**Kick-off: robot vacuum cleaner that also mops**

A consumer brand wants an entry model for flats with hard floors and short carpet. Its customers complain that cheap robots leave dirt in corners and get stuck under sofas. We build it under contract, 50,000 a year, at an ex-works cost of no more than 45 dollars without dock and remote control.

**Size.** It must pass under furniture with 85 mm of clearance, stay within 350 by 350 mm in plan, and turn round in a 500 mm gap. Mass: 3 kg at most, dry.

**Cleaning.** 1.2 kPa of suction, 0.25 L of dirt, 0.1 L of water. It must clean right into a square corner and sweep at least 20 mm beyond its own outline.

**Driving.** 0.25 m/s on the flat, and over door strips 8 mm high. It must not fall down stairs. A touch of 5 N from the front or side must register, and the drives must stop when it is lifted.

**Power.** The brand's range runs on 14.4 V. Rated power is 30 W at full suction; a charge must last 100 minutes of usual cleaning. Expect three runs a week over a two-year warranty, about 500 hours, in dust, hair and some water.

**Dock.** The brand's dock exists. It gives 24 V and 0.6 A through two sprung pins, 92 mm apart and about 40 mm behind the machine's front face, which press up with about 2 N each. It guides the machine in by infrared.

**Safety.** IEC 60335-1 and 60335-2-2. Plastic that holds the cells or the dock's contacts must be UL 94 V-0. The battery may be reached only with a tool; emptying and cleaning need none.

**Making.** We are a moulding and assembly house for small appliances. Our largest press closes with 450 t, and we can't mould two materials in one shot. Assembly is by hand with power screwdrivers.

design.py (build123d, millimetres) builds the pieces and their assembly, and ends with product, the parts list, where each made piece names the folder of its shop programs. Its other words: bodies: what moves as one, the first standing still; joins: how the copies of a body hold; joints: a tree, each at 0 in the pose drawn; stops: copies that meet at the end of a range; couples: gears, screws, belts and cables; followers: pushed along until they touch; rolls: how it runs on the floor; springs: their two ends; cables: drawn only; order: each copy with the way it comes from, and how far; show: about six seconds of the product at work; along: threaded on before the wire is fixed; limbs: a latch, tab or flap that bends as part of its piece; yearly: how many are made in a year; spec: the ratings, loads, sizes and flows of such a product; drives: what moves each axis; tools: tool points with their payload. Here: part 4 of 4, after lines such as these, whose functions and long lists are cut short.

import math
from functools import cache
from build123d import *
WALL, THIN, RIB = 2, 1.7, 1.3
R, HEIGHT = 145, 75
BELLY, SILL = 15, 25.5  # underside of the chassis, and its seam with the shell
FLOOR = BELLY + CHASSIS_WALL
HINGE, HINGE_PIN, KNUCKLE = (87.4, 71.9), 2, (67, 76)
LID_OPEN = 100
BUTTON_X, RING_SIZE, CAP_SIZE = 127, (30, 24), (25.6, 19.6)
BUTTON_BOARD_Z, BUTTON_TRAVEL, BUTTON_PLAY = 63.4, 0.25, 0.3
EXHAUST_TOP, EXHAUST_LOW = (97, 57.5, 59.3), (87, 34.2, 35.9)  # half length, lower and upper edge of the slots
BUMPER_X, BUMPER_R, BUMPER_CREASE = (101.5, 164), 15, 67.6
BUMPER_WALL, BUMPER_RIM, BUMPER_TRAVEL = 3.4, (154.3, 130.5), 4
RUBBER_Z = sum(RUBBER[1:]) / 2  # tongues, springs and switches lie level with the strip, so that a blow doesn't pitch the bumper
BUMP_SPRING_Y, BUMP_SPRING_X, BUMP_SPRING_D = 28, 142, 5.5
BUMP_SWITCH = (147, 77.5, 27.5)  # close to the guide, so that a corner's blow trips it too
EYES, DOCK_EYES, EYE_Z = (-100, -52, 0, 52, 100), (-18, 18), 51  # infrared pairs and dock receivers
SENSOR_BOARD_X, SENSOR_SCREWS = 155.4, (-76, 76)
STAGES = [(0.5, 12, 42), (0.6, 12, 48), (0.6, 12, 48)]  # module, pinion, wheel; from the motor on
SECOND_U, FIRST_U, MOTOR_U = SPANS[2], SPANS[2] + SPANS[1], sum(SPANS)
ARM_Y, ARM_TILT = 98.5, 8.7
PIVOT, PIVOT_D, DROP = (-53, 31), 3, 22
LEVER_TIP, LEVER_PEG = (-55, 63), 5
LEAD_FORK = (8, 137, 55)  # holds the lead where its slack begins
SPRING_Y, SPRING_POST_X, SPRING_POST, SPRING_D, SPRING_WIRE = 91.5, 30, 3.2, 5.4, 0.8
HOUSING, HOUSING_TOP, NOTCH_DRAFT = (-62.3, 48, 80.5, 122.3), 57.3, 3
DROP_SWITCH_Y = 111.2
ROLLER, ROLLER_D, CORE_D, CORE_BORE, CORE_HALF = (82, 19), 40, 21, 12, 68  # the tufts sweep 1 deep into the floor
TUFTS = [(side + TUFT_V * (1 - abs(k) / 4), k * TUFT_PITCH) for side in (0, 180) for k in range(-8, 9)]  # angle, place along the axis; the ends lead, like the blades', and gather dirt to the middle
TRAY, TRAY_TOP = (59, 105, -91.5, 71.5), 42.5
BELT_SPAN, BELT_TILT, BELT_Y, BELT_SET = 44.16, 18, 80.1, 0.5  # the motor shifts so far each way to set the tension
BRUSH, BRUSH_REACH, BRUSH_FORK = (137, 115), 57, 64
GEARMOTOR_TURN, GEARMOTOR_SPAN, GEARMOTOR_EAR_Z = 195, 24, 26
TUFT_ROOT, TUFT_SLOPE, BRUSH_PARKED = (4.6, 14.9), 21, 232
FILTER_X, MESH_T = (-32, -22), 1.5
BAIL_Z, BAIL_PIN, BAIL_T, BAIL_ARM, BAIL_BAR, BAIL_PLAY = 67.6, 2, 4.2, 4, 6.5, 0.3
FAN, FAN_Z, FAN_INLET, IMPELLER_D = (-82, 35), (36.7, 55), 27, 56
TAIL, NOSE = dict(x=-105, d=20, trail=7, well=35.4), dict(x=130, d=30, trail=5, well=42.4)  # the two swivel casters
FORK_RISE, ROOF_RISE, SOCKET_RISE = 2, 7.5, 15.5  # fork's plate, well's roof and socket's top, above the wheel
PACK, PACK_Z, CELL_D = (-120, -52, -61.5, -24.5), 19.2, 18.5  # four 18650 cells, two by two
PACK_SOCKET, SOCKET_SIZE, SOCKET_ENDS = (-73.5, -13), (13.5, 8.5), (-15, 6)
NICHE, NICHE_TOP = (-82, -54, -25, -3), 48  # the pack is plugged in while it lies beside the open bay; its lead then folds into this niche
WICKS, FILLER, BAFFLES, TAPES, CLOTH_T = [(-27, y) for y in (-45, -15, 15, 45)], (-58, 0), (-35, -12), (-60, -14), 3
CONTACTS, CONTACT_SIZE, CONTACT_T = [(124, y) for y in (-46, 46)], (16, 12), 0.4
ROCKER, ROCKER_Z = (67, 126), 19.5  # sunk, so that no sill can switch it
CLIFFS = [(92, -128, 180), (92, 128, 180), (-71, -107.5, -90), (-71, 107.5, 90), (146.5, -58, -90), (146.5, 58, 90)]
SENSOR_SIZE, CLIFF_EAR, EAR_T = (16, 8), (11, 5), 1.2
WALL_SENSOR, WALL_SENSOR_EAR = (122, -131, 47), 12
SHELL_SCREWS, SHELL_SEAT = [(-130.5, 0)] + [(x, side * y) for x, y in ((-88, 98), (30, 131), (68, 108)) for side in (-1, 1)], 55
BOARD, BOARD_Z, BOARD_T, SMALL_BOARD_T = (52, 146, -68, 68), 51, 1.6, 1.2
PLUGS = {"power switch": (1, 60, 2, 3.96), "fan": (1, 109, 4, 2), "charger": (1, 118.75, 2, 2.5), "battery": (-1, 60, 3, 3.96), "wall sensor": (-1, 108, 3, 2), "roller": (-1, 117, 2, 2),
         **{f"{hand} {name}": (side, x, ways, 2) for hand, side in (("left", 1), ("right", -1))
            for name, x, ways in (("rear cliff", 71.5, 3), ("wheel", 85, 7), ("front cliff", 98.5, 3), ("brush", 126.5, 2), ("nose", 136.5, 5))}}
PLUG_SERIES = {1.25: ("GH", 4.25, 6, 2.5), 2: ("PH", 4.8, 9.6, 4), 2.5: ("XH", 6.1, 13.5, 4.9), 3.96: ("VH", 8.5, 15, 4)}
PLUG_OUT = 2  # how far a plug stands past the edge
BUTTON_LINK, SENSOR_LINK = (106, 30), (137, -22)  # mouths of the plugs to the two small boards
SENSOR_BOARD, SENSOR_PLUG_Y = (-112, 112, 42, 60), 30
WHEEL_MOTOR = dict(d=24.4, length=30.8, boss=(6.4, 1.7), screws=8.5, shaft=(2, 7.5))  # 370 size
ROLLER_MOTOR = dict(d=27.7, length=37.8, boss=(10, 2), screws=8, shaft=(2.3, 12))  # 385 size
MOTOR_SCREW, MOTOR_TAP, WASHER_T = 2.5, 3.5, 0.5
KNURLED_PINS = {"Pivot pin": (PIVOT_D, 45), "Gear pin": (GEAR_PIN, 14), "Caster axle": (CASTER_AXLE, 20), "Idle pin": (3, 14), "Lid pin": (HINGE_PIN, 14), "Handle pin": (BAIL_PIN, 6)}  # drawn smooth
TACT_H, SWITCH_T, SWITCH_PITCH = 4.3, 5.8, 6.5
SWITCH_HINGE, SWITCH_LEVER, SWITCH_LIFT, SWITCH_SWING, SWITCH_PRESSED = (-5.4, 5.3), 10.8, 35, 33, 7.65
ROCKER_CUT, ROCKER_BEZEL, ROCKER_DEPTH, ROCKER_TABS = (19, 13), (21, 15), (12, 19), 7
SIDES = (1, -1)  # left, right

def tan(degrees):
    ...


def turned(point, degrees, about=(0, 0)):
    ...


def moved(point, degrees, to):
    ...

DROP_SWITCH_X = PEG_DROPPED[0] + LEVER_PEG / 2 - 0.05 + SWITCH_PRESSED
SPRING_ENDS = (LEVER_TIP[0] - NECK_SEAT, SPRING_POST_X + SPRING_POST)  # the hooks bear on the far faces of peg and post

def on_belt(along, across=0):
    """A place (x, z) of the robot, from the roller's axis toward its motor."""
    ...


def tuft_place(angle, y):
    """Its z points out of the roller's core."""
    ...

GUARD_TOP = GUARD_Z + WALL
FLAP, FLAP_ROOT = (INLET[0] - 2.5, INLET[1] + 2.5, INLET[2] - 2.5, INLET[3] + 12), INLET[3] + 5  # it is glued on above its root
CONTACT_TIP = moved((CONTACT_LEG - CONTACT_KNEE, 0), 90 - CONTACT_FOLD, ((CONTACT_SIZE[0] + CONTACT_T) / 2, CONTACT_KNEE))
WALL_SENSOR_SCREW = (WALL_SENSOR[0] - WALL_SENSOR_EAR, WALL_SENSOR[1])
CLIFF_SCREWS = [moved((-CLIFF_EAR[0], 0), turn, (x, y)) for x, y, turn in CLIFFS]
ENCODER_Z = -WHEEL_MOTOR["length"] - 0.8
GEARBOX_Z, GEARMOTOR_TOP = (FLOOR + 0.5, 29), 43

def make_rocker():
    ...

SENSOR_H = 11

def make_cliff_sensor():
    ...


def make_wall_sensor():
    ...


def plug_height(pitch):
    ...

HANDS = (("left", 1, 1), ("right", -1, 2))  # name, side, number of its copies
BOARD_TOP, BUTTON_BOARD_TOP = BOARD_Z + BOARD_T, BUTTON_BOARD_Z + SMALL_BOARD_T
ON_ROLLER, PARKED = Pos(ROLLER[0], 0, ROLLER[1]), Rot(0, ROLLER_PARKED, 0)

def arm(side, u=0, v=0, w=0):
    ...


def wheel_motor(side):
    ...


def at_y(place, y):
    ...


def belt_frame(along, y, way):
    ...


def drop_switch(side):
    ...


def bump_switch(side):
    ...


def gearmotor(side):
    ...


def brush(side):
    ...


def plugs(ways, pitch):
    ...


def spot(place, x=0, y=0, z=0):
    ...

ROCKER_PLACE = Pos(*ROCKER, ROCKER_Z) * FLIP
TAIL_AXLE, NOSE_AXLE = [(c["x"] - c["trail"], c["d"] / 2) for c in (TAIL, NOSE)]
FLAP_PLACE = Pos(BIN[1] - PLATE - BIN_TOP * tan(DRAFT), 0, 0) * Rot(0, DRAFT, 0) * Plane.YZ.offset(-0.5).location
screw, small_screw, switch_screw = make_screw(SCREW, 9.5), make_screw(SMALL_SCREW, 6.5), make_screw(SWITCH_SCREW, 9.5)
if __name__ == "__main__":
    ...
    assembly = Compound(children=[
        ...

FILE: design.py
        ROCKER_PLACE * make_rocker(),  # Power switch rocker-1
        *[Pos(x, y, FLOOR) * Rot(0, 0, turn) * make_cliff_sensor() for x, y, turn in CLIFFS],  # Cliff sensor
        *[Pos(*at, FLOOR + CLIFF_EAR[1] + EAR_T) * small_screw for at in CLIFF_SCREWS],  # Cliff sensor screw
        Pos(*WALL_SENSOR) * make_wall_sensor(),  # Wall sensor-1
        Pos(*WALL_SENSOR_SCREW, WALL_SENSOR[2] + EAR_T) * small_screw,  # Wall sensor screw-1
    ])


# ======================================================================== Product
UP, DOWN, FORE, AFT, LEFT, RIGHT = [0, 0, 1], [0, 0, -1], [1, 0, 0], [-1, 0, 0], [0, 1, 0], [0, -1, 0]
BRONZE, BLACK, GLOSS, WHITE = "#5e493d paint", "#23242c plastic", "#85859a plastic", "#ecebe4 plastic"
ACETAL = "acetal (POM)"


def made(name, material, finish, **more):
    return {name: {"folder": name.lower().replace(" ", "_"), "material": material, "finish": finish, **more}}


def bought(name, sold_as, material=None, finish=None, grams=None, **more):
    return {name: {"bought": sold_as, **{k: v for k, v in dict(material=material, finish=finish, grams=grams).items() if v}, **more}}


def tapped(places, start, end):
    return [{"male": False, "d": MOTOR_SCREW, "pitch": 0.45, "from": [*at, start], "to": [*at, end]} for at in places]


def copies(name, first, last=None):
    """Copies 1 to first, or first to last."""
    return [f"{name}-{k}" for k in (range(first, last + 1) if last else range(1, first + 1))]

def share(name, n, each):
    """The copies of one side."""
    return copies(name, each * (n - 1) + 1, each * n)


def put(names, way=None, travel=30, **more):
    return {"put": [names] if isinstance(names, str) else names, **({"from": way, "travel": travel} if way else {}), **more}


def group(name, *steps):
    return {"group": name, "steps": list(steps)}


def hinge(name, on, moves, at, axis, span=None, **more):
    return {"name": name, "type": "hinge", "on": on, "moves": moves, "at": list(at), "axis": axis, **({"range": span} if span else {}), **more}


def slide(name, moves, at, axis, travel, **more):
    return {"name": name, "type": "slide", "on": "frame", "moves": moves, "at": list(at), "axis": axis, "range": [0, travel], **more}


def core(d, finish, points, ends_on):
    """A wire through corners, each rounded to three diameters and a little more; its far end may move."""
    ways, through = [(b - a).normalized() for a, b in zip(points, points[1:])], []
    for at, come, go in zip(points[1:], ways, ways[1:]):
        reach = 3.3 * d * tan(come.get_angle(go) / 2)
        through += [(at - come * reach, come), (at + go * reach, go)]
    through = [(points[0], ways[0]), *through, (points[-1], ways[-1])]
    kept = [through[0]] + [b for a, b in zip(through, through[1:-1]) if (b[0] - a[0]).length > 1 and (b[0] - points[-1]).length > 1] + [through[-1]]
    if ends_on != "frame":  # the last bend is left free, as slack
        kept = kept[:-3] + kept[-1:]
    return {"d": d, "finish": f"{finish} plastic",
            "through": [["frame" if k < len(kept) - 1 else ends_on, [round(v, 2) for v in at], [round(v, 3) for v in way]] for k, (at, way) in enumerate(kept)]}


def lead(d, colours, *corners, side=1, ends_on="frame"):
    """Cores side by side. A corner is x, y, z on the left, and the step from core to core where that changes."""
    colours, steps = colours.split(), [(0, 0, 0)]
    for corner in corners:
        steps.append(corner[3] if len(corner) > 3 else steps[-1])
    path = lambda k: [Vector(corner[:3]) + Vector(step) * (k - (len(colours) - 1) / 2) for corner, step in zip(corners, steps[1:])]
    return [core(d, colour, [Vector(at.X, side * at.Y, at.Z) for at in path(k)], ends_on) for k, colour in enumerate(colours)]


def from_plug(name, d, colours, out, *corners, shift=0, fan=0, **more):
    """A lead that leaves a plug of the main board sideways, and first bends so far out."""
    side, x, _, pitch = PLUGS[name]
    y, z = BOARD[3] + PLUG_OUT, BOARD_TOP + plug_height(pitch) / 2
    return lead(d, colours, (x + shift, y, z, (pitch, 0, 0)), (x + shift, y + out, z, (pitch, fan, 0)), *corners, side=side, **more)


WHEEL_UNIT = "brushed DC motor 370, 12 V, 6000 rpm, knurled shaft, with 8-pole Hall encoder"
ROLLER_UNIT = "brushed DC motor 385, 14.4 V, 5500 rpm"
BRUSH_UNIT = "side-brush gear motor 12 V 1.5 W, 40:1, 160 rpm, square shaft 5 x 7.2 with groove"
FAN_UNIT = "brushless fan motor with centrifugal blower and driver, 14.4 V 14 W, 15000 rpm, 1.2 kPa"
LEVER_SWITCH = "long-stroke lever detector switch 12.8 x 6.5 x 5.8, wiping contact, solder terminals, 5.8 mm stroke, 0.1 A, 0.4 N"
ROCKER_UNIT = "rectangular rocker switch 21 x 15, cut-out 19 x 13, 1-pole, 10 A"
TACT_UNIT = "SMD tact switch 6 x 6, 4.3 high, 1.6 N"
BRONZE_BUSH = ("sintered bronze SINT-A50, oil-soaked", "bronze, brass-coloured")
PLUG_PIECES = {"Two-way plug": (2, 2), "Three-way plug": (3, 2), "Fan plug": (4, 2), "Nose plug": (5, 2), "Wheel plug": (7, 2), "Switch plug": (2, 3.96), "Battery plug": (3, 3.96),
               "Charger plug": (2, 2.5), "Button plug": (4, 1.25), "Sensor plug": (10, 1.25)}
MAIN_PLUGS = [c for name, size in PLUG_PIECES.items() for c in copies(name, len(plugs(*size)) or 1)]
SCREW_SIZES = {"TAPPING 2.9x9.5": ["Shell", "Housing", "Wheel", "Tray", "Gearmotor", "Door", "Board"], "TAPPING 2.9x13": ["Bumper", "Blower"], "TAPPING 2.2x9.5": ["Belt case"],
               "TAPPING 2.2x6.5": ["Button board", "Gear cover", "Belt cover", "Wall sensor", "Cliff sensor"], "TAPPING 2.2x6": ["Sensor board"], "TAPPING 1.9x9.5": ["Bump switch", "Drop switch"],
               "ISO7045 M2.5x5": ["Wheel motor", "Roller motor"]}

pieces = {k: v for entry in [
    made("Chassis", "PC-ABS V0", BLACK), made("Shell", "ABS", BRONZE), made("Lid", "PC", GLOSS), made("Deck panel", "PC", GLOSS), made("Trim strip", "ABS", "chrome"),
    made("Rear frame", "ABS", BRONZE), made("Rear pane", "PC", "#1b1b26 plastic"), made("Light ring", "PC", "#3fd878 plastic"), made("Button", "PC", "#d5fbf3 plastic"),
    made("Bumper", "ABS", BRONZE), made("Window", "PC", "#0d0d14 plastic"), made("Bumper strip", "TPE", "black rubber"), made("Bumper sleeve", ACETAL, WHITE), made("Bumper spring", "stainless steel 304", "stainless steel"),
    *[made(f"{hand} {name}", "ABS", finish) for hand in ("Left", "Right") for name, finish in (("wheel housing", "#33353c plastic"), ("swing arm", "#55585f plastic"))],
    *[made(name, ACETAL, WHITE) for name in ("Motor pinion", "First gear", "Second gear", "Output gear", "Large pulley", "Idle cap", "Caster wheel", "Nose wheel")],
    made("Gear cover", "ABS", "#55585f plastic"), made("Wheel", "ABS", BLACK), made("Tyre", "rubber NR", "black rubber"), made("Wheel spring", "spring steel", "steel"),
    *[made(name, "ABS", "#33353c plastic") for name in ("Roller tray", "Belt case", "Belt cover", "Roller guard", "Suction duct", "Fan duct", "Exhaust duct", "Bin cover", "Brush hub", "Roller plug")],
    made("Roller core", "ABS", "#8b8e96 plastic"), made("Roller blade", "TPE", "#2f9bd0 plastic"), made("Felt washer", "felt", "grey felt"), made("Squeegee", "TPE", "grey rubber"),
    made("Bin", "PC", "clear"), made("Bin handle", "ABS", "#2f9bd0 plastic"), made("Bin flap", "rubber NR", "black rubber"),
    *[made(f"{name} gasket", "foam", "dark grey foam") for name in ("Inlet", "Outlet", "Fan", "Exhaust")], *[made(name, "foam", "dark grey foam") for name in ("Cover seal", "Battery pad")],
    made("Caster fork", ACETAL, BLACK), made("Nose fork", ACETAL, BLACK), made("Caster stem", "cold-heading steel C10C", "zinc steel"), made("Battery door", "PC-ABS V0", BLACK),
    made("Tank", "ABS", "#4a6f96 plastic"), made("Tank top", "ABS", "#4a6f96 plastic"), made("Tank plug", "silicone", "grey rubber"), made("Wick", "felt", "white felt"), made("Mop cloth", "fabric", "grey fabric"),
    made("Charge contact", "brass C260", "nickel", set=True), *[made(f"{name} board", "FR4", "green") for name in ("Main", "Button", "Sensor")],
    bought("Wheel motor", WHEEL_UNIT, "steel", "zinc steel", 36, threads=tapped([(0, s * WHEEL_MOTOR["screws"]) for s in SIDES], 0, -MOTOR_TAP)), bought("Wheel motor rotor", WHEEL_UNIT, "steel", "copper", 16),
    bought("Encoder board", WHEEL_UNIT, "FR4", "green plastic", 1.5), bought("Encoder magnet", WHEEL_UNIT, "ferrite", "dark grey plastic", 1),
    bought("Roller motor", ROLLER_UNIT, "steel", "zinc steel", 52, threads=tapped([(0, s * ROLLER_MOTOR["screws"]) for s in SIDES], 0, -MOTOR_TAP)), bought("Roller motor rotor", ROLLER_UNIT, "steel", "copper", 24),
    bought("Brush gearmotor", BRUSH_UNIT, "steel", "#d9b92c plastic", 40), bought("Brush gearmotor output", BRUSH_UNIT, "brass", "brass", 4),
    bought("Blower", FAN_UNIT, "PBT", "#2b2c31 plastic", 115), bought("Impeller", FAN_UNIT, "PBT", WHITE, 40), bought("Blower grommet", "rubber grommet for a 6 mm hole, 6 x 4, 1.5 mm panel", "rubber", "black rubber", 0.23),
    bought("Blower sleeve", "spacer sleeve 3.1 x 4 x 4", "brass", "brass", 0.2), bought("Blower washer", "ISO7089 M3"), *[bought(f"{name} washer", "DIN137 M2.5") for name in ("Wheel motor", "Roller motor")],
    bought("Pack socket", "keyed 3-way panel socket 3.96 mm, 10 A, snap-in", "pa66", WHITE, 2),  # drawn in one with the pack's plug, which pulls out downward
    bought("Battery", "lithium-ion pack 4S1P 18650, 14.4 V 2200 mAh, with protection board and thermistor", "lithium-ion cells", "#2c62c4 plastic", 195),
    bought("Small pulley", "timing pulley round-tooth 1.5 mm, 14 teeth, two flanges, bore 2.3", "brass", "brass", 2),
    bought("Belt", "timing belt round-tooth 1.5 mm, 4 wide, endless, 138 long, 92 teeth", "rubber", "black rubber", 0.6, flexible=True),
    *[bought(f"Bearing {ring} ring", "ball bearing 6701, 12 x 18 x 4", "bearing steel", "steel", 1.5) for ring in ("inner", "outer")],
    bought("Axle bush", "sintered bronze bush 8 x 12 x 6", *BRONZE_BUSH, 2.5), bought("Stub bush", "sintered bronze bush 5 x 8 x 3", *BRONZE_BUSH, 0.6),
    bought("Pulley bush", "sintered bronze bush 4 x 8 x 4", *BRONZE_BUSH, 1), bought("Idle bush", "sintered bronze bush 3 x 6 x 4", *BRONZE_BUSH, 0.6),
    bought("Roller tuft", "nylon bristle tuft 2.5 x 13", "nylon", "black plastic", 0.04, flexible=True), bought("Brush tuft", "nylon bristle tuft 2.5 x 55", "nylon", "black plastic", 0.2, flexible=True),
    bought("Filter", "pleated HEPA filter H11, 123 x 41 x 10", "paper", "white plastic", 12), bought("Mesh", "framed nylon mesh 123 x 41", "nylon", "grey plastic", 4),
    bought("Hook tape", "self-adhesive hook tape 15 x 100", "nylon", "black plastic", 0.6),
    *[bought(f"{name} switch", LEVER_SWITCH, "pbt", "black plastic", 0.5) for name in ("Bump", "Drop")],
    *[bought(f"{name} switch lever", LEVER_SWITCH, "stainless steel 301", "stainless steel", 0.1) for name in ("Bump", "Drop")],
    bought("Power switch", ROCKER_UNIT, "pa66", "black plastic", 3), bought("Power switch rocker", ROCKER_UNIT, "pa66", "red plastic", 1),
    bought("Start switch", TACT_UNIT, "pa66", "black plastic", 0.2), bought("Start switch plunger", TACT_UNIT, "pa66", "black plastic", 0.05),
    bought("Lid latch", "magnetic push latch 10 x 40, drill-in, 14 mm travel", "acetal", "black plastic", 4.7), bought("Latch strike", "self-adhesive steel strike plate 15 x 1.5", "steel", "zinc steel", 1.9),
    bought("Cliff sensor", "infrared reflective sensor module 3.3 V, 16 x 8, downward, with ear", "PC", "#3a1d24 plastic", 1.5), bought("Wall sensor", "infrared reflective sensor module 3.3 V, 16 x 8, with ear", "PC", "#3a1d24 plastic", 1.5),
    *[bought(name, f"JST {PLUG_SERIES[pitch][0]} {ways}-way side-entry header with plug", "pa66", WHITE, 0.2 * ways) for name, (ways, pitch) in PLUG_PIECES.items()],
    bought("Bin magnet", "MAGNET 8x5"), bought("Caster clip", "DIN6799 3.2", flexible=True),
    *[bought(name, f"steel pin {d} x {length}, knurled at one end", "steel", "steel", round(0.0062 * d * d * length, 2)) for name, (d, length) in KNURLED_PINS.items()],
    *[bought(f"{name} screw", size) for size, names in SCREW_SIZES.items() for name in names],
] for k, v in entry.items()}

ROLLER_TUFTS = copies("Roller tuft", len(TUFTS))
ROLLER_AT = (ROLLER[0], 0, ROLLER[1])
bodies = {
    "frame": ["Chassis-1"],
    "lid": ["Lid-1", *copies("Lid pin", 2), "Latch strike-1"],
    "button": ["Button-1"], "start plunger": ["Start switch plunger-1"], "rocker": ["Power switch rocker-1"],
    "bumper": ["Bumper-1", "Window-1", "Bumper strip-1", "Sensor board-1", *copies("Sensor board screw", 2), "Sensor plug-2"],
    "roller": ["Large pulley-1", "Bearing inner ring-1", "Roller core-1", *copies("Roller blade", 2), *ROLLER_TUFTS, *copies("Roller plug", 2), *copies("Felt washer", 2), "Idle pin-1"],
    "roller rotor": ["Roller motor rotor-1", "Small pulley-1"], "impeller": ["Impeller-1"],
    "bin": ["Bin-1", "Bin cover-1", "Cover seal-1", "Bin magnet-1", "Bin flap-1", "Mesh-1", "Filter-1"], "bin handle": ["Bin handle-1", *copies("Handle pin", 2)],
    "caster": ["Caster fork-1", "Caster stem-1", "Caster clip-1", "Caster axle-1"], "caster wheel": ["Caster wheel-1"],
    "nose caster": ["Nose fork-1", "Caster stem-2", "Caster clip-2", "Caster axle-2"], "nose wheel": ["Nose wheel-1"],
}
joins = [
    *[[c, "Lid-1", "press"] for c in copies("Lid pin", 2)], ["Latch strike-1", "Lid-1", "glue"], ["Lid latch-1", "Shell-1", "press"],
    ["Deck panel-1", "Shell-1", "glue"], ["Trim strip-1", "Shell-1", "glue"], ["Rear pane-1", "Rear frame-1", "glue"], ["Window-1", "Bumper-1", "glue"], ["Bumper strip-1", "Bumper-1", "snap"],
    ["Rear frame-1", "Shell-1", "glue"], ["Exhaust duct-1", "Rear frame-1", "glue"], ["Exhaust gasket-1", "Exhaust duct-1", "glue"],
    ["Tank top-1", "Tank-1", "weld"],  # ultrasonic
    *[[c, "Main board-1", "solder"] for c in MAIN_PLUGS], ["Button plug-2", "Button board-1", "solder"], ["Start switch-1", "Button board-1", "solder"], ["Sensor plug-2", "Sensor board-1", "solder"],
    ["Bearing outer ring-1", "Belt case-1", "press"], ["Bearing inner ring-1", "Large pulley-1", "press"], ["Pulley bush-1", "Belt cover-1", "press"], ["Small pulley-1", "Roller motor rotor-1", "press"],
    *[[c, "Roller core-1", "press"] for c in ROLLER_TUFTS],  # each tuft, here and in the side brushes, is anchored by a wire staple that isn't drawn
    *[[f"Roller {name}-{n}", "Roller core-1", how] for name, how in (("blade", "snap"), ("plug", "glue")) for n in (1, 2)],
    *[[f"Felt washer-{n}", f"Roller plug-{n}", "press"] for n in (1, 2)], ["Idle pin-1", "Roller plug-2", "press"], ["Idle bush-1", "Idle cap-1", "press"],
    ["Roller guard-1", "Chassis-1", "snap"], ["Squeegee-1", "Roller guard-1", "snap"],
    ["Suction duct-1", "Roller tray-1", "glue"], ["Inlet gasket-1", "Suction duct-1", "glue"], ["Outlet gasket-1", "Fan duct-1", "glue"], ["Fan gasket-1", "Blower-1", "glue"], *[[c, "Blower-1", "snap"] for c in copies("Blower grommet", 2)],
    ["Bin cover-1", "Bin-1", "snap"], ["Bin magnet-1", "Bin cover-1", "glue"], ["Bin flap-1", "Bin-1", "glue"], ["Cover seal-1", "Bin cover-1", "glue"],
    *[[c, "Bin handle-1", "press"] for c in copies("Handle pin", 2)],
    *[[f"Caster {name}-{n}", fork, "press"] for n, fork in ((1, "Caster fork-1"), (2, "Nose fork-1")) for name in ("stem", "axle")],
    *[[f"Caster clip-{n}", f"Caster stem-{n}", "snap"] for n in (1, 2)], ["Battery pad-1", "Chassis-1", "glue"],
    ["Tank-1", "Chassis-1", "snap"], ["Tank plug-1", "Tank top-1", "press"], *[[c, "Tank-1", "press"] for c in copies("Wick", len(WICKS))],
    *[[c, other, how] for c in copies("Hook tape", 2) for other, how in (("Tank-1", "glue"), ("Mop cloth-1", "sew"))],  # the hooks grip the cloth's loops
    *[[c, "Chassis-1", "stake"] for c in copies("Charge contact", 2)], ["Power switch-1", "Chassis-1", "snap"], ["Pack socket-1", "Chassis-1", "snap"],
]
joints = [
    hinge("lid", "frame", "lid", (HINGE[0], 0, HINGE[1]), LEFT, [0, LID_OPEN], holds_by=["Lid latch-1", "Latch strike-1"]),
    slide("button", "button", (BUTTON_X, 0, HEIGHT), DOWN, BUTTON_TRAVEL, range=[-BUTTON_PLAY, BUTTON_TRAVEL], holds_by="hand"), slide("start plunger", "start plunger", (BUTTON_X, 0, BUTTON_BOARD_TOP + TACT_H), DOWN, BUTTON_TRAVEL),
    hinge("power switch", "frame", "rocker", spot(ROCKER_PLACE, z=0.75), RIGHT, [0, 22], holds_by=["Power switch rocker-1", "Power switch-1"]),
    slide("bumper", "bumper", (BUMPER_X[1], 0, RUBBER_Z), AFT, BUMPER_TRAVEL),
    hinge("roller", "frame", "roller", ROLLER_AT, LEFT), hinge("roller rotor", "frame", "roller rotor", spot(belt_frame(BELT_SPAN, TRAY[3], 1)), LEFT),
    hinge("fan", "frame", "impeller", (*FAN, FAN_Z[1]), UP),
    slide("bin", "bin", (0, 0, FLOOR), UP, 70, comes_out=True, holds_by="hand", after={"lid": LID_OPEN}),
    hinge("bin handle", "bin", "bin handle", (0, 0, BAIL_Z), FORE, [0, 180], holds_by="hand", after={"lid": LID_OPEN}),
    hinge("caster", "frame", "caster", (TAIL["x"], 0, TAIL["d"] + ROOF_RISE), UP), hinge("caster wheel", "caster", "caster wheel", spot(at_y(TAIL_AXLE, 0)), LEFT),
    hinge("nose caster", "frame", "nose caster", (NOSE["x"], 0, NOSE["d"] + ROOF_RISE), UP), hinge("nose wheel", "nose caster", "nose wheel", spot(at_y(NOSE_AXLE, 0)), LEFT),
]
# The lid is drawn latched. A press of half a degree past this stop frees the latch, whose plunger then lifts it by 14
stops = [{"joint": "lid", "at": 0, "between": ["Latch strike-1", "Lid latch-1"]}, {"joint": "lid", "at": LID_OPEN, "between": ["Lid-1", "Shell-1"]},
         {"joint": "button", "at": -BUTTON_PLAY, "between": ["Button-1", "Light ring-1"]}, {"joint": "bin", "at": 0, "between": ["Bin-1", "Chassis-1"]},
         *[{"joint": "bin handle", "at": at, "between": ["Bin handle-1", "Shell-1"]} for at in (0, 180)],
         *[{"joint": "bumper", "at": at, "between": ["Bumper-1", "Bumper sleeve-1"]} for at in (0, BUMPER_TRAVEL)]]
couples = [{"follows": "roller rotor", "drive": "roller", "between": ["Small pulley-1", "Large pulley-1"], "belt": "Belt-1"}]
followers = [{"joint": "start plunger", "between": ["Start switch plunger-1", "Button-1"], "toward": -1}]
springs, modules = [], []
# Ratings at the joint, the peaks at the drivers' current limits. Roller: 11 and 43 mN m at the motor, 50:14, 95%. Wheels: 3.4 and 13 mN m, 56:1, three stages at 90%.
drives = [{"joint": "roller", "by": ["Roller motor-1", "Roller motor rotor-1"], "rated": 0.038, "peak": 0.145, "speed": 7200},
          {"joint": "fan", "by": ["Blower-1", "Impeller-1"], "rated": 0.006, "peak": 0.012, "speed": 90000}]

for hand, side, n in HANDS:
    swing, housing, out, inward = f"{hand.title()} swing arm-1", f"{hand.title()} wheel housing-1", [0, side, 0], [0, -side, 0]
    bodies |= {
        f"{hand} arm": [swing, f"Wheel motor-{n}", f"Encoder board-{n}", f"Axle bush-{n}", f"Gear cover-{n}", f"Stub bush-{n}", *share("Gear cover screw", n, 3),
                        *[c for name in ("Wheel motor washer", "Wheel motor screw", "Gear pin") for c in share(name, n, 2)]],
        f"{hand} wheel": [f"Output gear-{n}", f"Wheel-{n}", f"Tyre-{n}", f"Wheel screw-{n}"], f"{hand} second gear": [f"Second gear-{n}"], f"{hand} first gear": [f"First gear-{n}"],
        f"{hand} rotor": [f"Wheel motor rotor-{n}", f"Encoder magnet-{n}", f"Motor pinion-{n}"],
        f"{hand} brush": [f"Brush gearmotor output-{n}", f"Brush hub-{n}", *share("Brush tuft", n, 2)],
        f"{hand} drop lever": [f"Drop switch lever-{n}"], f"{hand} bump lever": [f"Bump switch lever-{n}"]}
    joins += [[f"Axle bush-{n}", swing, "press"], [f"Stub bush-{n}", f"Gear cover-{n}", "press"], *[[c, swing, "press"] for c in share("Gear pin", n, 2)], [f"Motor pinion-{n}", f"Wheel motor rotor-{n}", "press"], [f"Tyre-{n}", f"Wheel-{n}", "press"],
              [f"Pivot pin-{n}", housing, "press"], [f"Brush hub-{n}", f"Brush gearmotor output-{n}", "snap"], *[[c, f"Brush hub-{n}", "press"] for c in share("Brush tuft", n, 2)]]
    train = [("wheel", 0, f"Output gear-{n}"), ("second gear", SECOND_U, f"Second gear-{n}"), ("first gear", FIRST_U, f"First gear-{n}"), ("rotor", MOTOR_U, f"Motor pinion-{n}")]
    joints += [hinge(f"{hand} suspension", "frame", f"{hand} arm", (PIVOT[0], side * ARM_Y, PIVOT[1]), LEFT, [0, DROP], lifted=True),
               *[hinge(f"{hand} {name}", f"{hand} arm", f"{hand} {name}", spot(arm(side, u)), LEFT) for name, u, _ in train],
               hinge(f"{hand} brush", "frame", f"{hand} brush", (BRUSH[0], side * BRUSH[1], BELLY), [0, 0, -side]),
               *[hinge(f"{hand} {name} lever", "frame", f"{hand} {name} lever", spot(place(side), *SWITCH_HINGE), [0, 0, side], [0, SWITCH_SWING]) for name, place in (("drop", drop_switch), ("bump", bump_switch))]]
    couples += [{"follows": f"{hand} {fast[0]}", "drive": f"{hand} {slow[0]}", "ratio": -large / small, "between": [fast[2], slow[2]]} for slow, fast, (_, small, large) in zip(train, train[1:], STAGES[::-1])]
    followers += [{"joint": f"{hand} drop lever", "between": [f"Drop switch lever-{n}", swing], "toward": -1}, {"joint": f"{hand} bump lever", "between": [f"Bump switch lever-{n}", "Bumper-1"], "toward": -1}]
    stops += [{"joint": f"{hand} suspension", "at": at, "between": [swing, housing]} for at in (0, DROP)]
    springs += [{"copy": f"Wheel spring-{n}", "from": [f"{hand} arm", [SPRING_ENDS[0], side * SPRING_Y, LEVER_TIP[1]]], "to": ["frame", [SPRING_ENDS[1], side * SPRING_Y, LEVER_TIP[1]]]},
                {"copy": f"Bumper spring-{n}", "from": ["frame", [BUMP_SPRING_X, side * BUMP_SPRING_Y, RUBBER_Z]], "to": ["bumper", [BUMPER_X[1] - BUMPER_WALL, side * BUMP_SPRING_Y, RUBBER_Z]]}]
    drives += [{"joint": f"{hand} wheel", "by": [f"Wheel motor-{n}", f"Wheel motor rotor-{n}"], "rated": 0.14, "peak": 0.53, "speed": 530},
               {"joint": f"{hand} brush", "by": [f"Brush gearmotor-{n}", f"Brush gearmotor output-{n}"], "rated": 0.025, "peak": 0.1, "speed": 960}]
    modules += [
        group(f"{hand} wheel", put(f"Wheel-{n}"), put(f"Tyre-{n}", out)), group(f"{hand} gear cover", put(f"Gear cover-{n}"), put(f"Stub bush-{n}", out)),
        group(f"{hand} drive", put(swing), put(f"Axle bush-{n}", out), put([f"{name}-{n}" for name in ("Wheel motor", "Wheel motor rotor", "Encoder board", "Encoder magnet")], out),
              put(share("Wheel motor washer", n, 2), inward), put(share("Wheel motor screw", n, 2), inward), put(f"Motor pinion-{n}", inward), put(share("Gear pin", n, 2), inward),
              put(f"Output gear-{n}", inward, 40), put(f"First gear-{n}", inward), put(f"Second gear-{n}", inward),
              put(f"@{hand} gear cover", inward), put(share("Gear cover screw", n, 3), inward), put(f"@{hand} wheel", out), put(f"Wheel screw-{n}", out)),
        group(f"{hand} module", put(housing), put(f"@{hand} drive", DOWN, 70), put(f"Pivot pin-{n}", out, 50), put([f"Drop switch-{n}", f"Drop switch lever-{n}"], UP),
              put(share("Drop switch screw", n, 2), UP), put(f"Wheel spring-{n}", UP)),
        group(f"{hand} brush", put(f"Brush hub-{n}"),
              *[put(c, spot(Pos(-BRUSH[0], -side * BRUSH[1]) * brush(side) * Rot(0, 0, s * BRUSH_FORK / 2) * Rot(0, TUFT_SLOPE, 0), 1), 12) for c, s in zip(share("Brush tuft", n, 2), SIDES)])]

order = [
    *modules,
    group("belt cover", put("Belt cover-1"), put("Pulley bush-1", RIGHT)),
    group("belt drive", put("Belt case-1"), put(["Bearing inner ring-1", "Bearing outer ring-1"], LEFT), put(["Roller motor-1", "Roller motor rotor-1"], RIGHT), put(copies("Roller motor washer", 2), LEFT),
          put(copies("Roller motor screw", 2), LEFT), put("Small pulley-1", LEFT), put("Large pulley-1", LEFT), put("Belt-1", LEFT), put("@belt cover", LEFT), put(copies("Belt cover screw", 3), LEFT)),
    group("tray", put("Roller tray-1"), put("@belt drive", LEFT, 50), put(copies("Belt case screw", 2), LEFT), put("Suction duct-1", AFT), put("Inlet gasket-1", AFT)),
    *[group(name.lower(), put(f"{name} fork-1"), put(f"Caster stem-{n}", DOWN, 50), put(f"{name} wheel-1", DOWN, 40), put(f"Caster axle-{n}", LEFT)) for n, name in ((1, "Caster"), (2, "Nose"))],
    group("fan duct", put("Fan duct-1"), put("Outlet gasket-1", FORE)),
    group("blower", put(["Blower-1", "Impeller-1"]), put("Fan gasket-1", DOWN), put(copies("Blower grommet", 2), UP), put(copies("Blower sleeve", 2), UP)),
    group("main board", put("Main board-1"), put(MAIN_PLUGS, UP)),
    group("bin cover", put("Bin cover-1"), put("Bin magnet-1", UP), put("Cover seal-1", DOWN)),
    group("bin", put("Bin-1"), put("Bin flap-1", path=[[-3, 0, 0], [0, 0, 60]]), put("Bin handle-1", UP), put("Handle pin-1", AFT, 10), put("Handle pin-2", FORE, 10),
          put("Filter-1", UP, 60), put("Mesh-1", UP, 60), put("@bin cover", UP)),  # these three come out again by hand, past the handle
    group("button board", put("Button board-1"), put(["Start switch-1", "Start switch plunger-1"], UP), put("Button plug-2", UP)),
    group("rear insert", put("Rear frame-1"), put("Rear pane-1", AFT), put("Exhaust duct-1", FORE), put("Exhaust gasket-1", FORE)),
    group("lid", put("Lid-1"), put("Latch strike-1", DOWN)),
    group("shell", put("Shell-1"), put("@rear insert", path=[[5.2, 0, 0], [0, 0, -50]]), put("Lid latch-1", UP, 50), put("@bin", UP, 70), put("@lid", UP),
          *[put(f"Lid pin-{n}", path=[[0, -side * 16.5, 0], [0, 0, -60]]) for _, side, n in HANDS], put("Trim strip-1", UP), put("Deck panel-1", UP),
          put("Light ring-1", DOWN, 60), put("Button-1", DOWN, 60), put("@button board", DOWN, 60), put(copies("Button board screw", 2), DOWN, 60)),
    group("sensor board", put("Sensor board-1"), put("Sensor plug-2", AFT)),
    group("bumper", put("Bumper-1"), put("Window-1", FORE, 70), put("Bumper strip-1", FORE, 70), put("@sensor board", AFT, 70), put(copies("Sensor board screw", 2), AFT, 70), put(copies("Bumper spring", 2), AFT, 70)),
    group("idle cap", put("Idle cap-1"), put("Idle bush-1", LEFT)),
    group("roller", put("Roller core-1"), put("Roller blade-1", spot(PARKED, z=1)), put("Roller blade-2", spot(PARKED, z=-1)),
          *[put([c for c, at in zip(ROLLER_TUFTS, TUFTS) if at[0] == angle], spot(PARKED * tuft_place(angle, 0), z=1), 15) for angle in sorted({at[0] for at in TUFTS})],
          put("Roller plug-1", LEFT), put("Roller plug-2", RIGHT), put("Felt washer-1", LEFT), put("Felt washer-2", RIGHT), put("Idle pin-1", RIGHT), put("@idle cap", RIGHT)),
    group("guard", put("Roller guard-1"), put("Squeegee-1", UP)),
    group("tank", put("Tank-1"), put(copies("Wick", len(WICKS)), UP), put("Tank top-1", UP), put("Tank plug-1", UP), put(copies("Hook tape", 2), DOWN), put("Mop cloth-1", DOWN)),
    put("Chassis-1"), put(copies("Charge contact", 2), DOWN), put(["Power switch-1", "Power switch rocker-1"], DOWN), put("Pack socket-1", UP), put(copies("Cliff sensor", len(CLIFFS)), UP, 60),
    put(copies("Cliff sensor screw", len(CLIFFS)), UP, 60), *[put([f"Bump switch-{n}", f"Bump switch lever-{n}"], UP, 50) for n in (1, 2)], put(copies("Bump switch screw", 4), UP, 50),
    put("@caster", DOWN, 40), put("Caster clip-1", AFT, 10), put("@nose", DOWN, 50), put("Caster clip-2", AFT, 10),
    put("@tray", UP, 70), put(copies("Tray screw", 4), DOWN), put("@left module", UP, 70), put("@right module", UP, 70), put(copies("Housing screw", 6), DOWN),
    *[put([f"Brush gearmotor-{n}", f"Brush gearmotor output-{n}"], UP, 60) for n in (1, 2)], put(copies("Gearmotor screw", 6), UP, 60), put("Wall sensor-1", UP), put("Wall sensor screw-1", UP),
    put("@fan duct", UP, 60), put("@blower", UP, 50), put(copies("Blower washer", 2), UP, 40), put(copies("Blower screw", 2), UP, 40), put("@main board", UP), put(copies("Board screw", 4), UP),
    put("@shell", UP, 70), put(copies("Shell screw", len(SHELL_SCREWS)), DOWN, 60), put("@bumper", FORE, 70), put(copies("Bumper sleeve", 2), DOWN, 40), put(copies("Bumper screw", 2), DOWN, 40),
    put("Battery pad-1", DOWN, 60), put("Battery-1", DOWN, 60), put("Battery door-1", DOWN), put(copies("Door screw", 2), DOWN), put("@roller", path=[[0, -5.1, 0], [0, 0, -50]]), put("@guard", DOWN),
    put("@left brush", DOWN), put("@right brush", DOWN), put("@tank", DOWN),
]

# Rails
#   Battery 14.4 V (12 to 16.8): pack > pack socket (10 A) > battery plug (10 A) > 6.3 A fuse > power switch (10 A) > all loads, on AWG 20. The switch cuts every drive.
#     All drives at their limits at once take 5.2 A: wheels 2 x 0.85, roller 1.8, blower 1, brushes 2 x 0.3, logic 0.1.
#     Full suction on carpet takes the rated 30 W, 2.1 A, for one hour. Usual cleaning takes 1.25 A, 18 W, and so 100 minutes of the pack's 31.7 Wh:
#     blower 0.45 (at three quarters of its speed), roller 0.4, wheels 2 x 0.12, brushes 2 x 0.05, logic 0.06.
#   Charger 24 V 0.6 A: charge contacts > guard diode > BQ24650, 16.8 V +-0.7%, 0.59 A > fuse > pack. It runs on the dock's supply alone, reads the pack's thermistor,
#     and wakes a flat pack with a tenth of the current.
#   Logic 3.3 V 0.3 A: step-down converter, fed through diodes by the switched pack or the dock; it shuts off under 12 V.
# Loads and inputs, on keyed plugs of the main board
#   Wheel motors, 0.25 A rated, limited to 0.85 A: one DRV8870 bridge each; the same plug takes the Hall encoder and the drop switch, which stops the drives.
#   Roller motor, 0.45 A rated, 1.8 A stalled, and brush gearmotors, 0.1 A rated, cut at 0.3 A: low-side MOSFETs, each with a shunt by which the controller finds a jam.
#   Blower, 1 A at full speed: supply, speed input and tacho; a pull-down on the speed input stops it while the controller is off. The 12 V motors are pulsed down from the pack's voltage.
#   Bump switches, six cliff sensors, wall sensor, sensor board and button board: inputs of the controller; a bump switch shares its plug with the nose's cliff sensor.
#     On each side, the cliff sensors ahead of the wheel and behind it are read in turn through an analogue switch.
#   A magnetic switch on the main board reads the magnet in the bin's cover.
POWER, SENSOR, CONTACT, PACK_CORES = "red black", "red blue black", "yellow yellow", "red white black"
LINK_Z, ROLLER_TABS = plug_height(1.25) / 2, turned((2 * ROLLER_MOTOR["d"] / 3, 0), BELT_TILT)
(ROLLER_MOTOR_X, ROLLER_MOTOR_Z), ROLLER_TAB_Y = on_belt(BELT_SPAN), ROLLER_MOTOR["length"] + 2 - TRAY[3]
cables = [
    *from_plug("battery", 1.5, PACK_CORES, 7, (30, 77, 54, (0, 1.7, 0)), (-25, 77, 54), (PACK_SOCKET[0], 77, 63.5, (-1.7, 1.7, 0)), (PACK_SOCKET[0], -PACK_SOCKET[1], 63.5, (-3.96, 0, 0)),
               (PACK_SOCKET[0], -PACK_SOCKET[1], NICHE_TOP + WALL + SOCKET_ENDS[1]), fan=1.7),
    # The pack's own lead is 60 long: enough to plug it in with the pack lying outside its bay.
    *lead(1.5, PACK_CORES, (-57.5, PACK[3], 44, (1.7, 0, 0)), (-57.5, -7, 44), (-57.5, -7, 23.5, (1.7, 0, -1.7)), (*PACK_SOCKET, 23.5, (-3.96, 0, -1.7)),
          (*PACK_SOCKET, NICHE_TOP + WALL + SOCKET_ENDS[0], (-3.96, 0, 0))),
    *from_plug("power switch", 1.5, "red red", 12, (57, 116, 50, (2, -1, 0)), (ROCKER[0] + ROCKER_TABS / 2, ROCKER[1], 48, (ROCKER_TABS, 0, 2)),
               (ROCKER[0] + ROCKER_TABS / 2, ROCKER[1], ROCKER_Z + ROCKER_DEPTH[1], (ROCKER_TABS, 0, 0))),
    *from_plug("fan", 1.1, "yellow blue black red", 7, (97, 77, 62.5, (0, 1.2, 0)), (54, 77, 62), (30, 75, 54.5), (-25, 75, 54.5), (-54, 73.8, 59), (*moved((17.6, 0), 55, FAN), 59, (-1, 0.7, 0)), fan=1.2),
    *from_plug("roller", 1.3, POWER, 7.5, (117, 77.5, 44.5), (117, -10, 44.5), (ROLLER_MOTOR_X, ROLLER_TAB_Y, 44.5, (ROLLER_TABS[0], 0, 0)),
               (ROLLER_MOTOR_X, ROLLER_TAB_Y, ROLLER_MOTOR_Z + 1.2, (ROLLER_TABS[0], 0, ROLLER_TABS[1]))),
    *from_plug("wall sensor", 1, SENSOR, 14, (116, 118, 62, (1.2, 0, 0)), (WALL_SENSOR[0], -WALL_SENSOR[1], 62), (WALL_SENSOR[0], -WALL_SENSOR[1], WALL_SENSOR[2] + 8)),
    *[wire for (x, y), colour, way in zip(CONTACTS, POWER.split(), SIDES) for run, at in [(107.7 + 0.7 * way, math.copysign(abs(y) + 4, y))]
      for wire in from_plug("charger", 1.2, colour, 7, (run, 77, 47.5), (run, at, 47.5), (run, at, 26), (x - CONTACT_TIP[0], at, BELLY + CONTACT_TIP[1]), shift=way * PLUGS["charger"][3] / 2)],
    # These two have a loop, so that shell and bumper lift far enough to unplug them.
    *lead(0.9, "green yellow black red", *[(BUTTON_LINK[0] - back, BUTTON_LINK[1], z + LINK_Z, (0, 1.25, 0))
                                           for back, z in ((0, BOARD_TOP), (30, BOARD_TOP), (30, BOARD_TOP + 7.5), (9, BOARD_TOP + 7.5), (4, BUTTON_BOARD_TOP), (0, BUTTON_BOARD_TOP))]),
    *lead(0.9, 8 * "white " + "black red", (*SENSOR_LINK, BOARD_TOP + LINK_Z, (1.25, 0, 0)), (SENSOR_LINK[0], -12, BOARD_TOP + LINK_Z, (1.25, 1, 0)),
          (113, -12, 58.5, (1, 1, 0)), (113, 4, 58.5, (1, -1, 0)), (149.5, 4, 58.5, (0, -1, 0.5)), (SENSOR_BOARD_X - LINK_Z, 18, EYE_Z, (0, 0, 1.25)), (SENSOR_BOARD_X - LINK_Z, SENSOR_PLUG_Y, EYE_Z), ends_on="bumper"),
]
for hand, side, n in HANDS:
    socket, brush_motor = spot(wheel_motor(1), 0, 9.7, ENCODER_Z - 2.3), spot(gearmotor(1), GEARMOTOR_SPAN, 0, GEARMOTOR_TOP + 2.5)
    (front, rear, nose), terminal = CLIFFS[1::2], HOUSING_TOP + SWITCH_T / 2
    cliff_cores = " ".join(SENSOR.split()[::-side])  # red lies on pin 1, which is the foremost on the left and the rearmost on the right
    cables += [
        *from_plug(f"{hand} wheel", 1, "grey green orange black red", 54, (60, *LEAD_FORK[1:], (0, 0, 1.1)), (0, *LEAD_FORK[1:]), (-18, 133, 60), (*socket[:2], 61, (-1.1, 0, 0.8)), (*socket, (-1.1, 0, 0)),
                   shift=2, ends_on=f"{hand} arm"),
        *from_plug(f"{hand} wheel", 1, CONTACT, 55, (45, 125, terminal, (0, 1.2, 0)), (-21, 125, terminal, (-1.2, 1.2, 0)), (-21, DROP_SWITCH_Y + 2.54, terminal, (-1.2, 5.08, 0)),
                   (DROP_SWITCH_X + 5, DROP_SWITCH_Y + 2.54, terminal, (0, 5.08, 0)), shift=-5, fan=1.2),
        *from_plug(f"{hand} rear cliff", 1, cliff_cores, 7, (52, 77, 46, (0, 1.1, 0)), (rear[0], 77, 46, (-1.1, 1.1, 0)), (*rear[:2], 42, (-1.1, 0, 0)), (*rear[:2], FLOOR + SENSOR_H), fan=1.1),
        *from_plug(f"{hand} front cliff", 1, cliff_cores, 20, (*front[:2], 46, (1.2, 0, 0)), (*front[:2], FLOOR + SENSOR_H)),
        *from_plug(f"{hand} brush", 1.1, POWER, 12, (*brush_motor[:2], 55, (*turned((-16, 0), GEARMOTOR_TURN), 0)), brush_motor),
        *from_plug(f"{hand} nose", 1, CONTACT, 5.2, (BUMP_SWITCH[0] - 4.5, BUMP_SWITCH[1] - 2.54, BUMP_SWITCH[2] + SWITCH_T / 2 + 0.6, (0, 5.08, 0)), shift=-3),
        *from_plug(f"{hand} nose", 1, SENSOR, 6, (nose[0] - 1, 76, 45, (1.2, 0, 0)), (nose[0] - 1, nose[1], 44), (*nose[:2], FLOOR + SENSOR_H), shift=2),
    ]


def at_work(mm):
    return {"roll": mm, "roller": 6 * mm, "left brush": 2.4 * mm, "right brush": 2.4 * mm, "fan": 12 * mm}


product = {
    "name": "Robot vacuum cleaner and mop", "yearly": 50000,
    "pieces": pieces, "bodies": bodies, "joins": joins, "joints": joints, "stops": stops, "couples": couples, "followers": followers, "springs": springs, "drives": drives,
    "limbs": [{"name": "flap", "of": "Bin flap-1", "box": [[FLAP[0] - 1, FLAP[2] - 1, -1], [FLAP[1] + 1, FLAP_ROOT, 1.5]], "at": spot(FLAP_PLACE, 0, FLAP_ROOT), "axis": LEFT, "range": [0, 60]}],
    "rolls": {"along": FORE, "wheels": [["left wheel", "Tyre-1"], ["right wheel", "Tyre-2"], ["caster wheel", "Caster wheel-1"], ["nose wheel", "Nose wheel-1"]]},
    "tools": [{"on": "Bin-1", "at": [10, 0, 40], "payload_kg": 0.2}],
    "cables": cables, "order": order,
    "show": [{"move": {"button": BUTTON_TRAVEL}, "seconds": 0.2}, {"move": {"button": 0}, "light": True, "seconds": 0.2},
             {"move": at_work(300), "seconds": 2.2, "steady": True}, {"move": {"bumper": BUMPER_TRAVEL}, "seconds": 0.2}, {"move": {"bumper": 0, "roll": 150, "caster": 180, "nose caster": 180}, "seconds": 0.7},
             *[{"move": {"left suspension": angle, "right suspension": angle}, "seconds": 0.3} for angle in (DROP, 0)],
             {"move": {"lid": LID_OPEN}, "seconds": 0.7}, {"move": {"bin handle": 90}, "seconds": 0.3}, {"move": {"bin": 65}, "seconds": 0.5}, {"move": {"bin": 0}, "seconds": 0.4},
             {"move": {"bin handle": 0}, "seconds": 0.2}, {"move": {"lid": 0}, "seconds": 0.5}],
    "spec": {"size": [None, 2 * R, HEIGHT], "grams": 2600, "volts": 14.4, "watts": 30, "run_hours": 1.67,
             # The air goes from the roller's mouth into the bin, and behind the filter through the blower to the exhaust.
             "flows": [{"of": "air", "bar": 0.012, "in": [ROLLER[0] - 13, 0, GUARD_TOP + 2], "out": [10, 0, 40], "open": {"flap": 60}, "bore": 5},
                       {"of": "air", "bar": 0.012, "in": [FILTER_X[0] - 3, FAN[1], 28], "out": [-R + 9, 20, EXHAUST_TOP[1] + 1], "bore": 4}]},
}
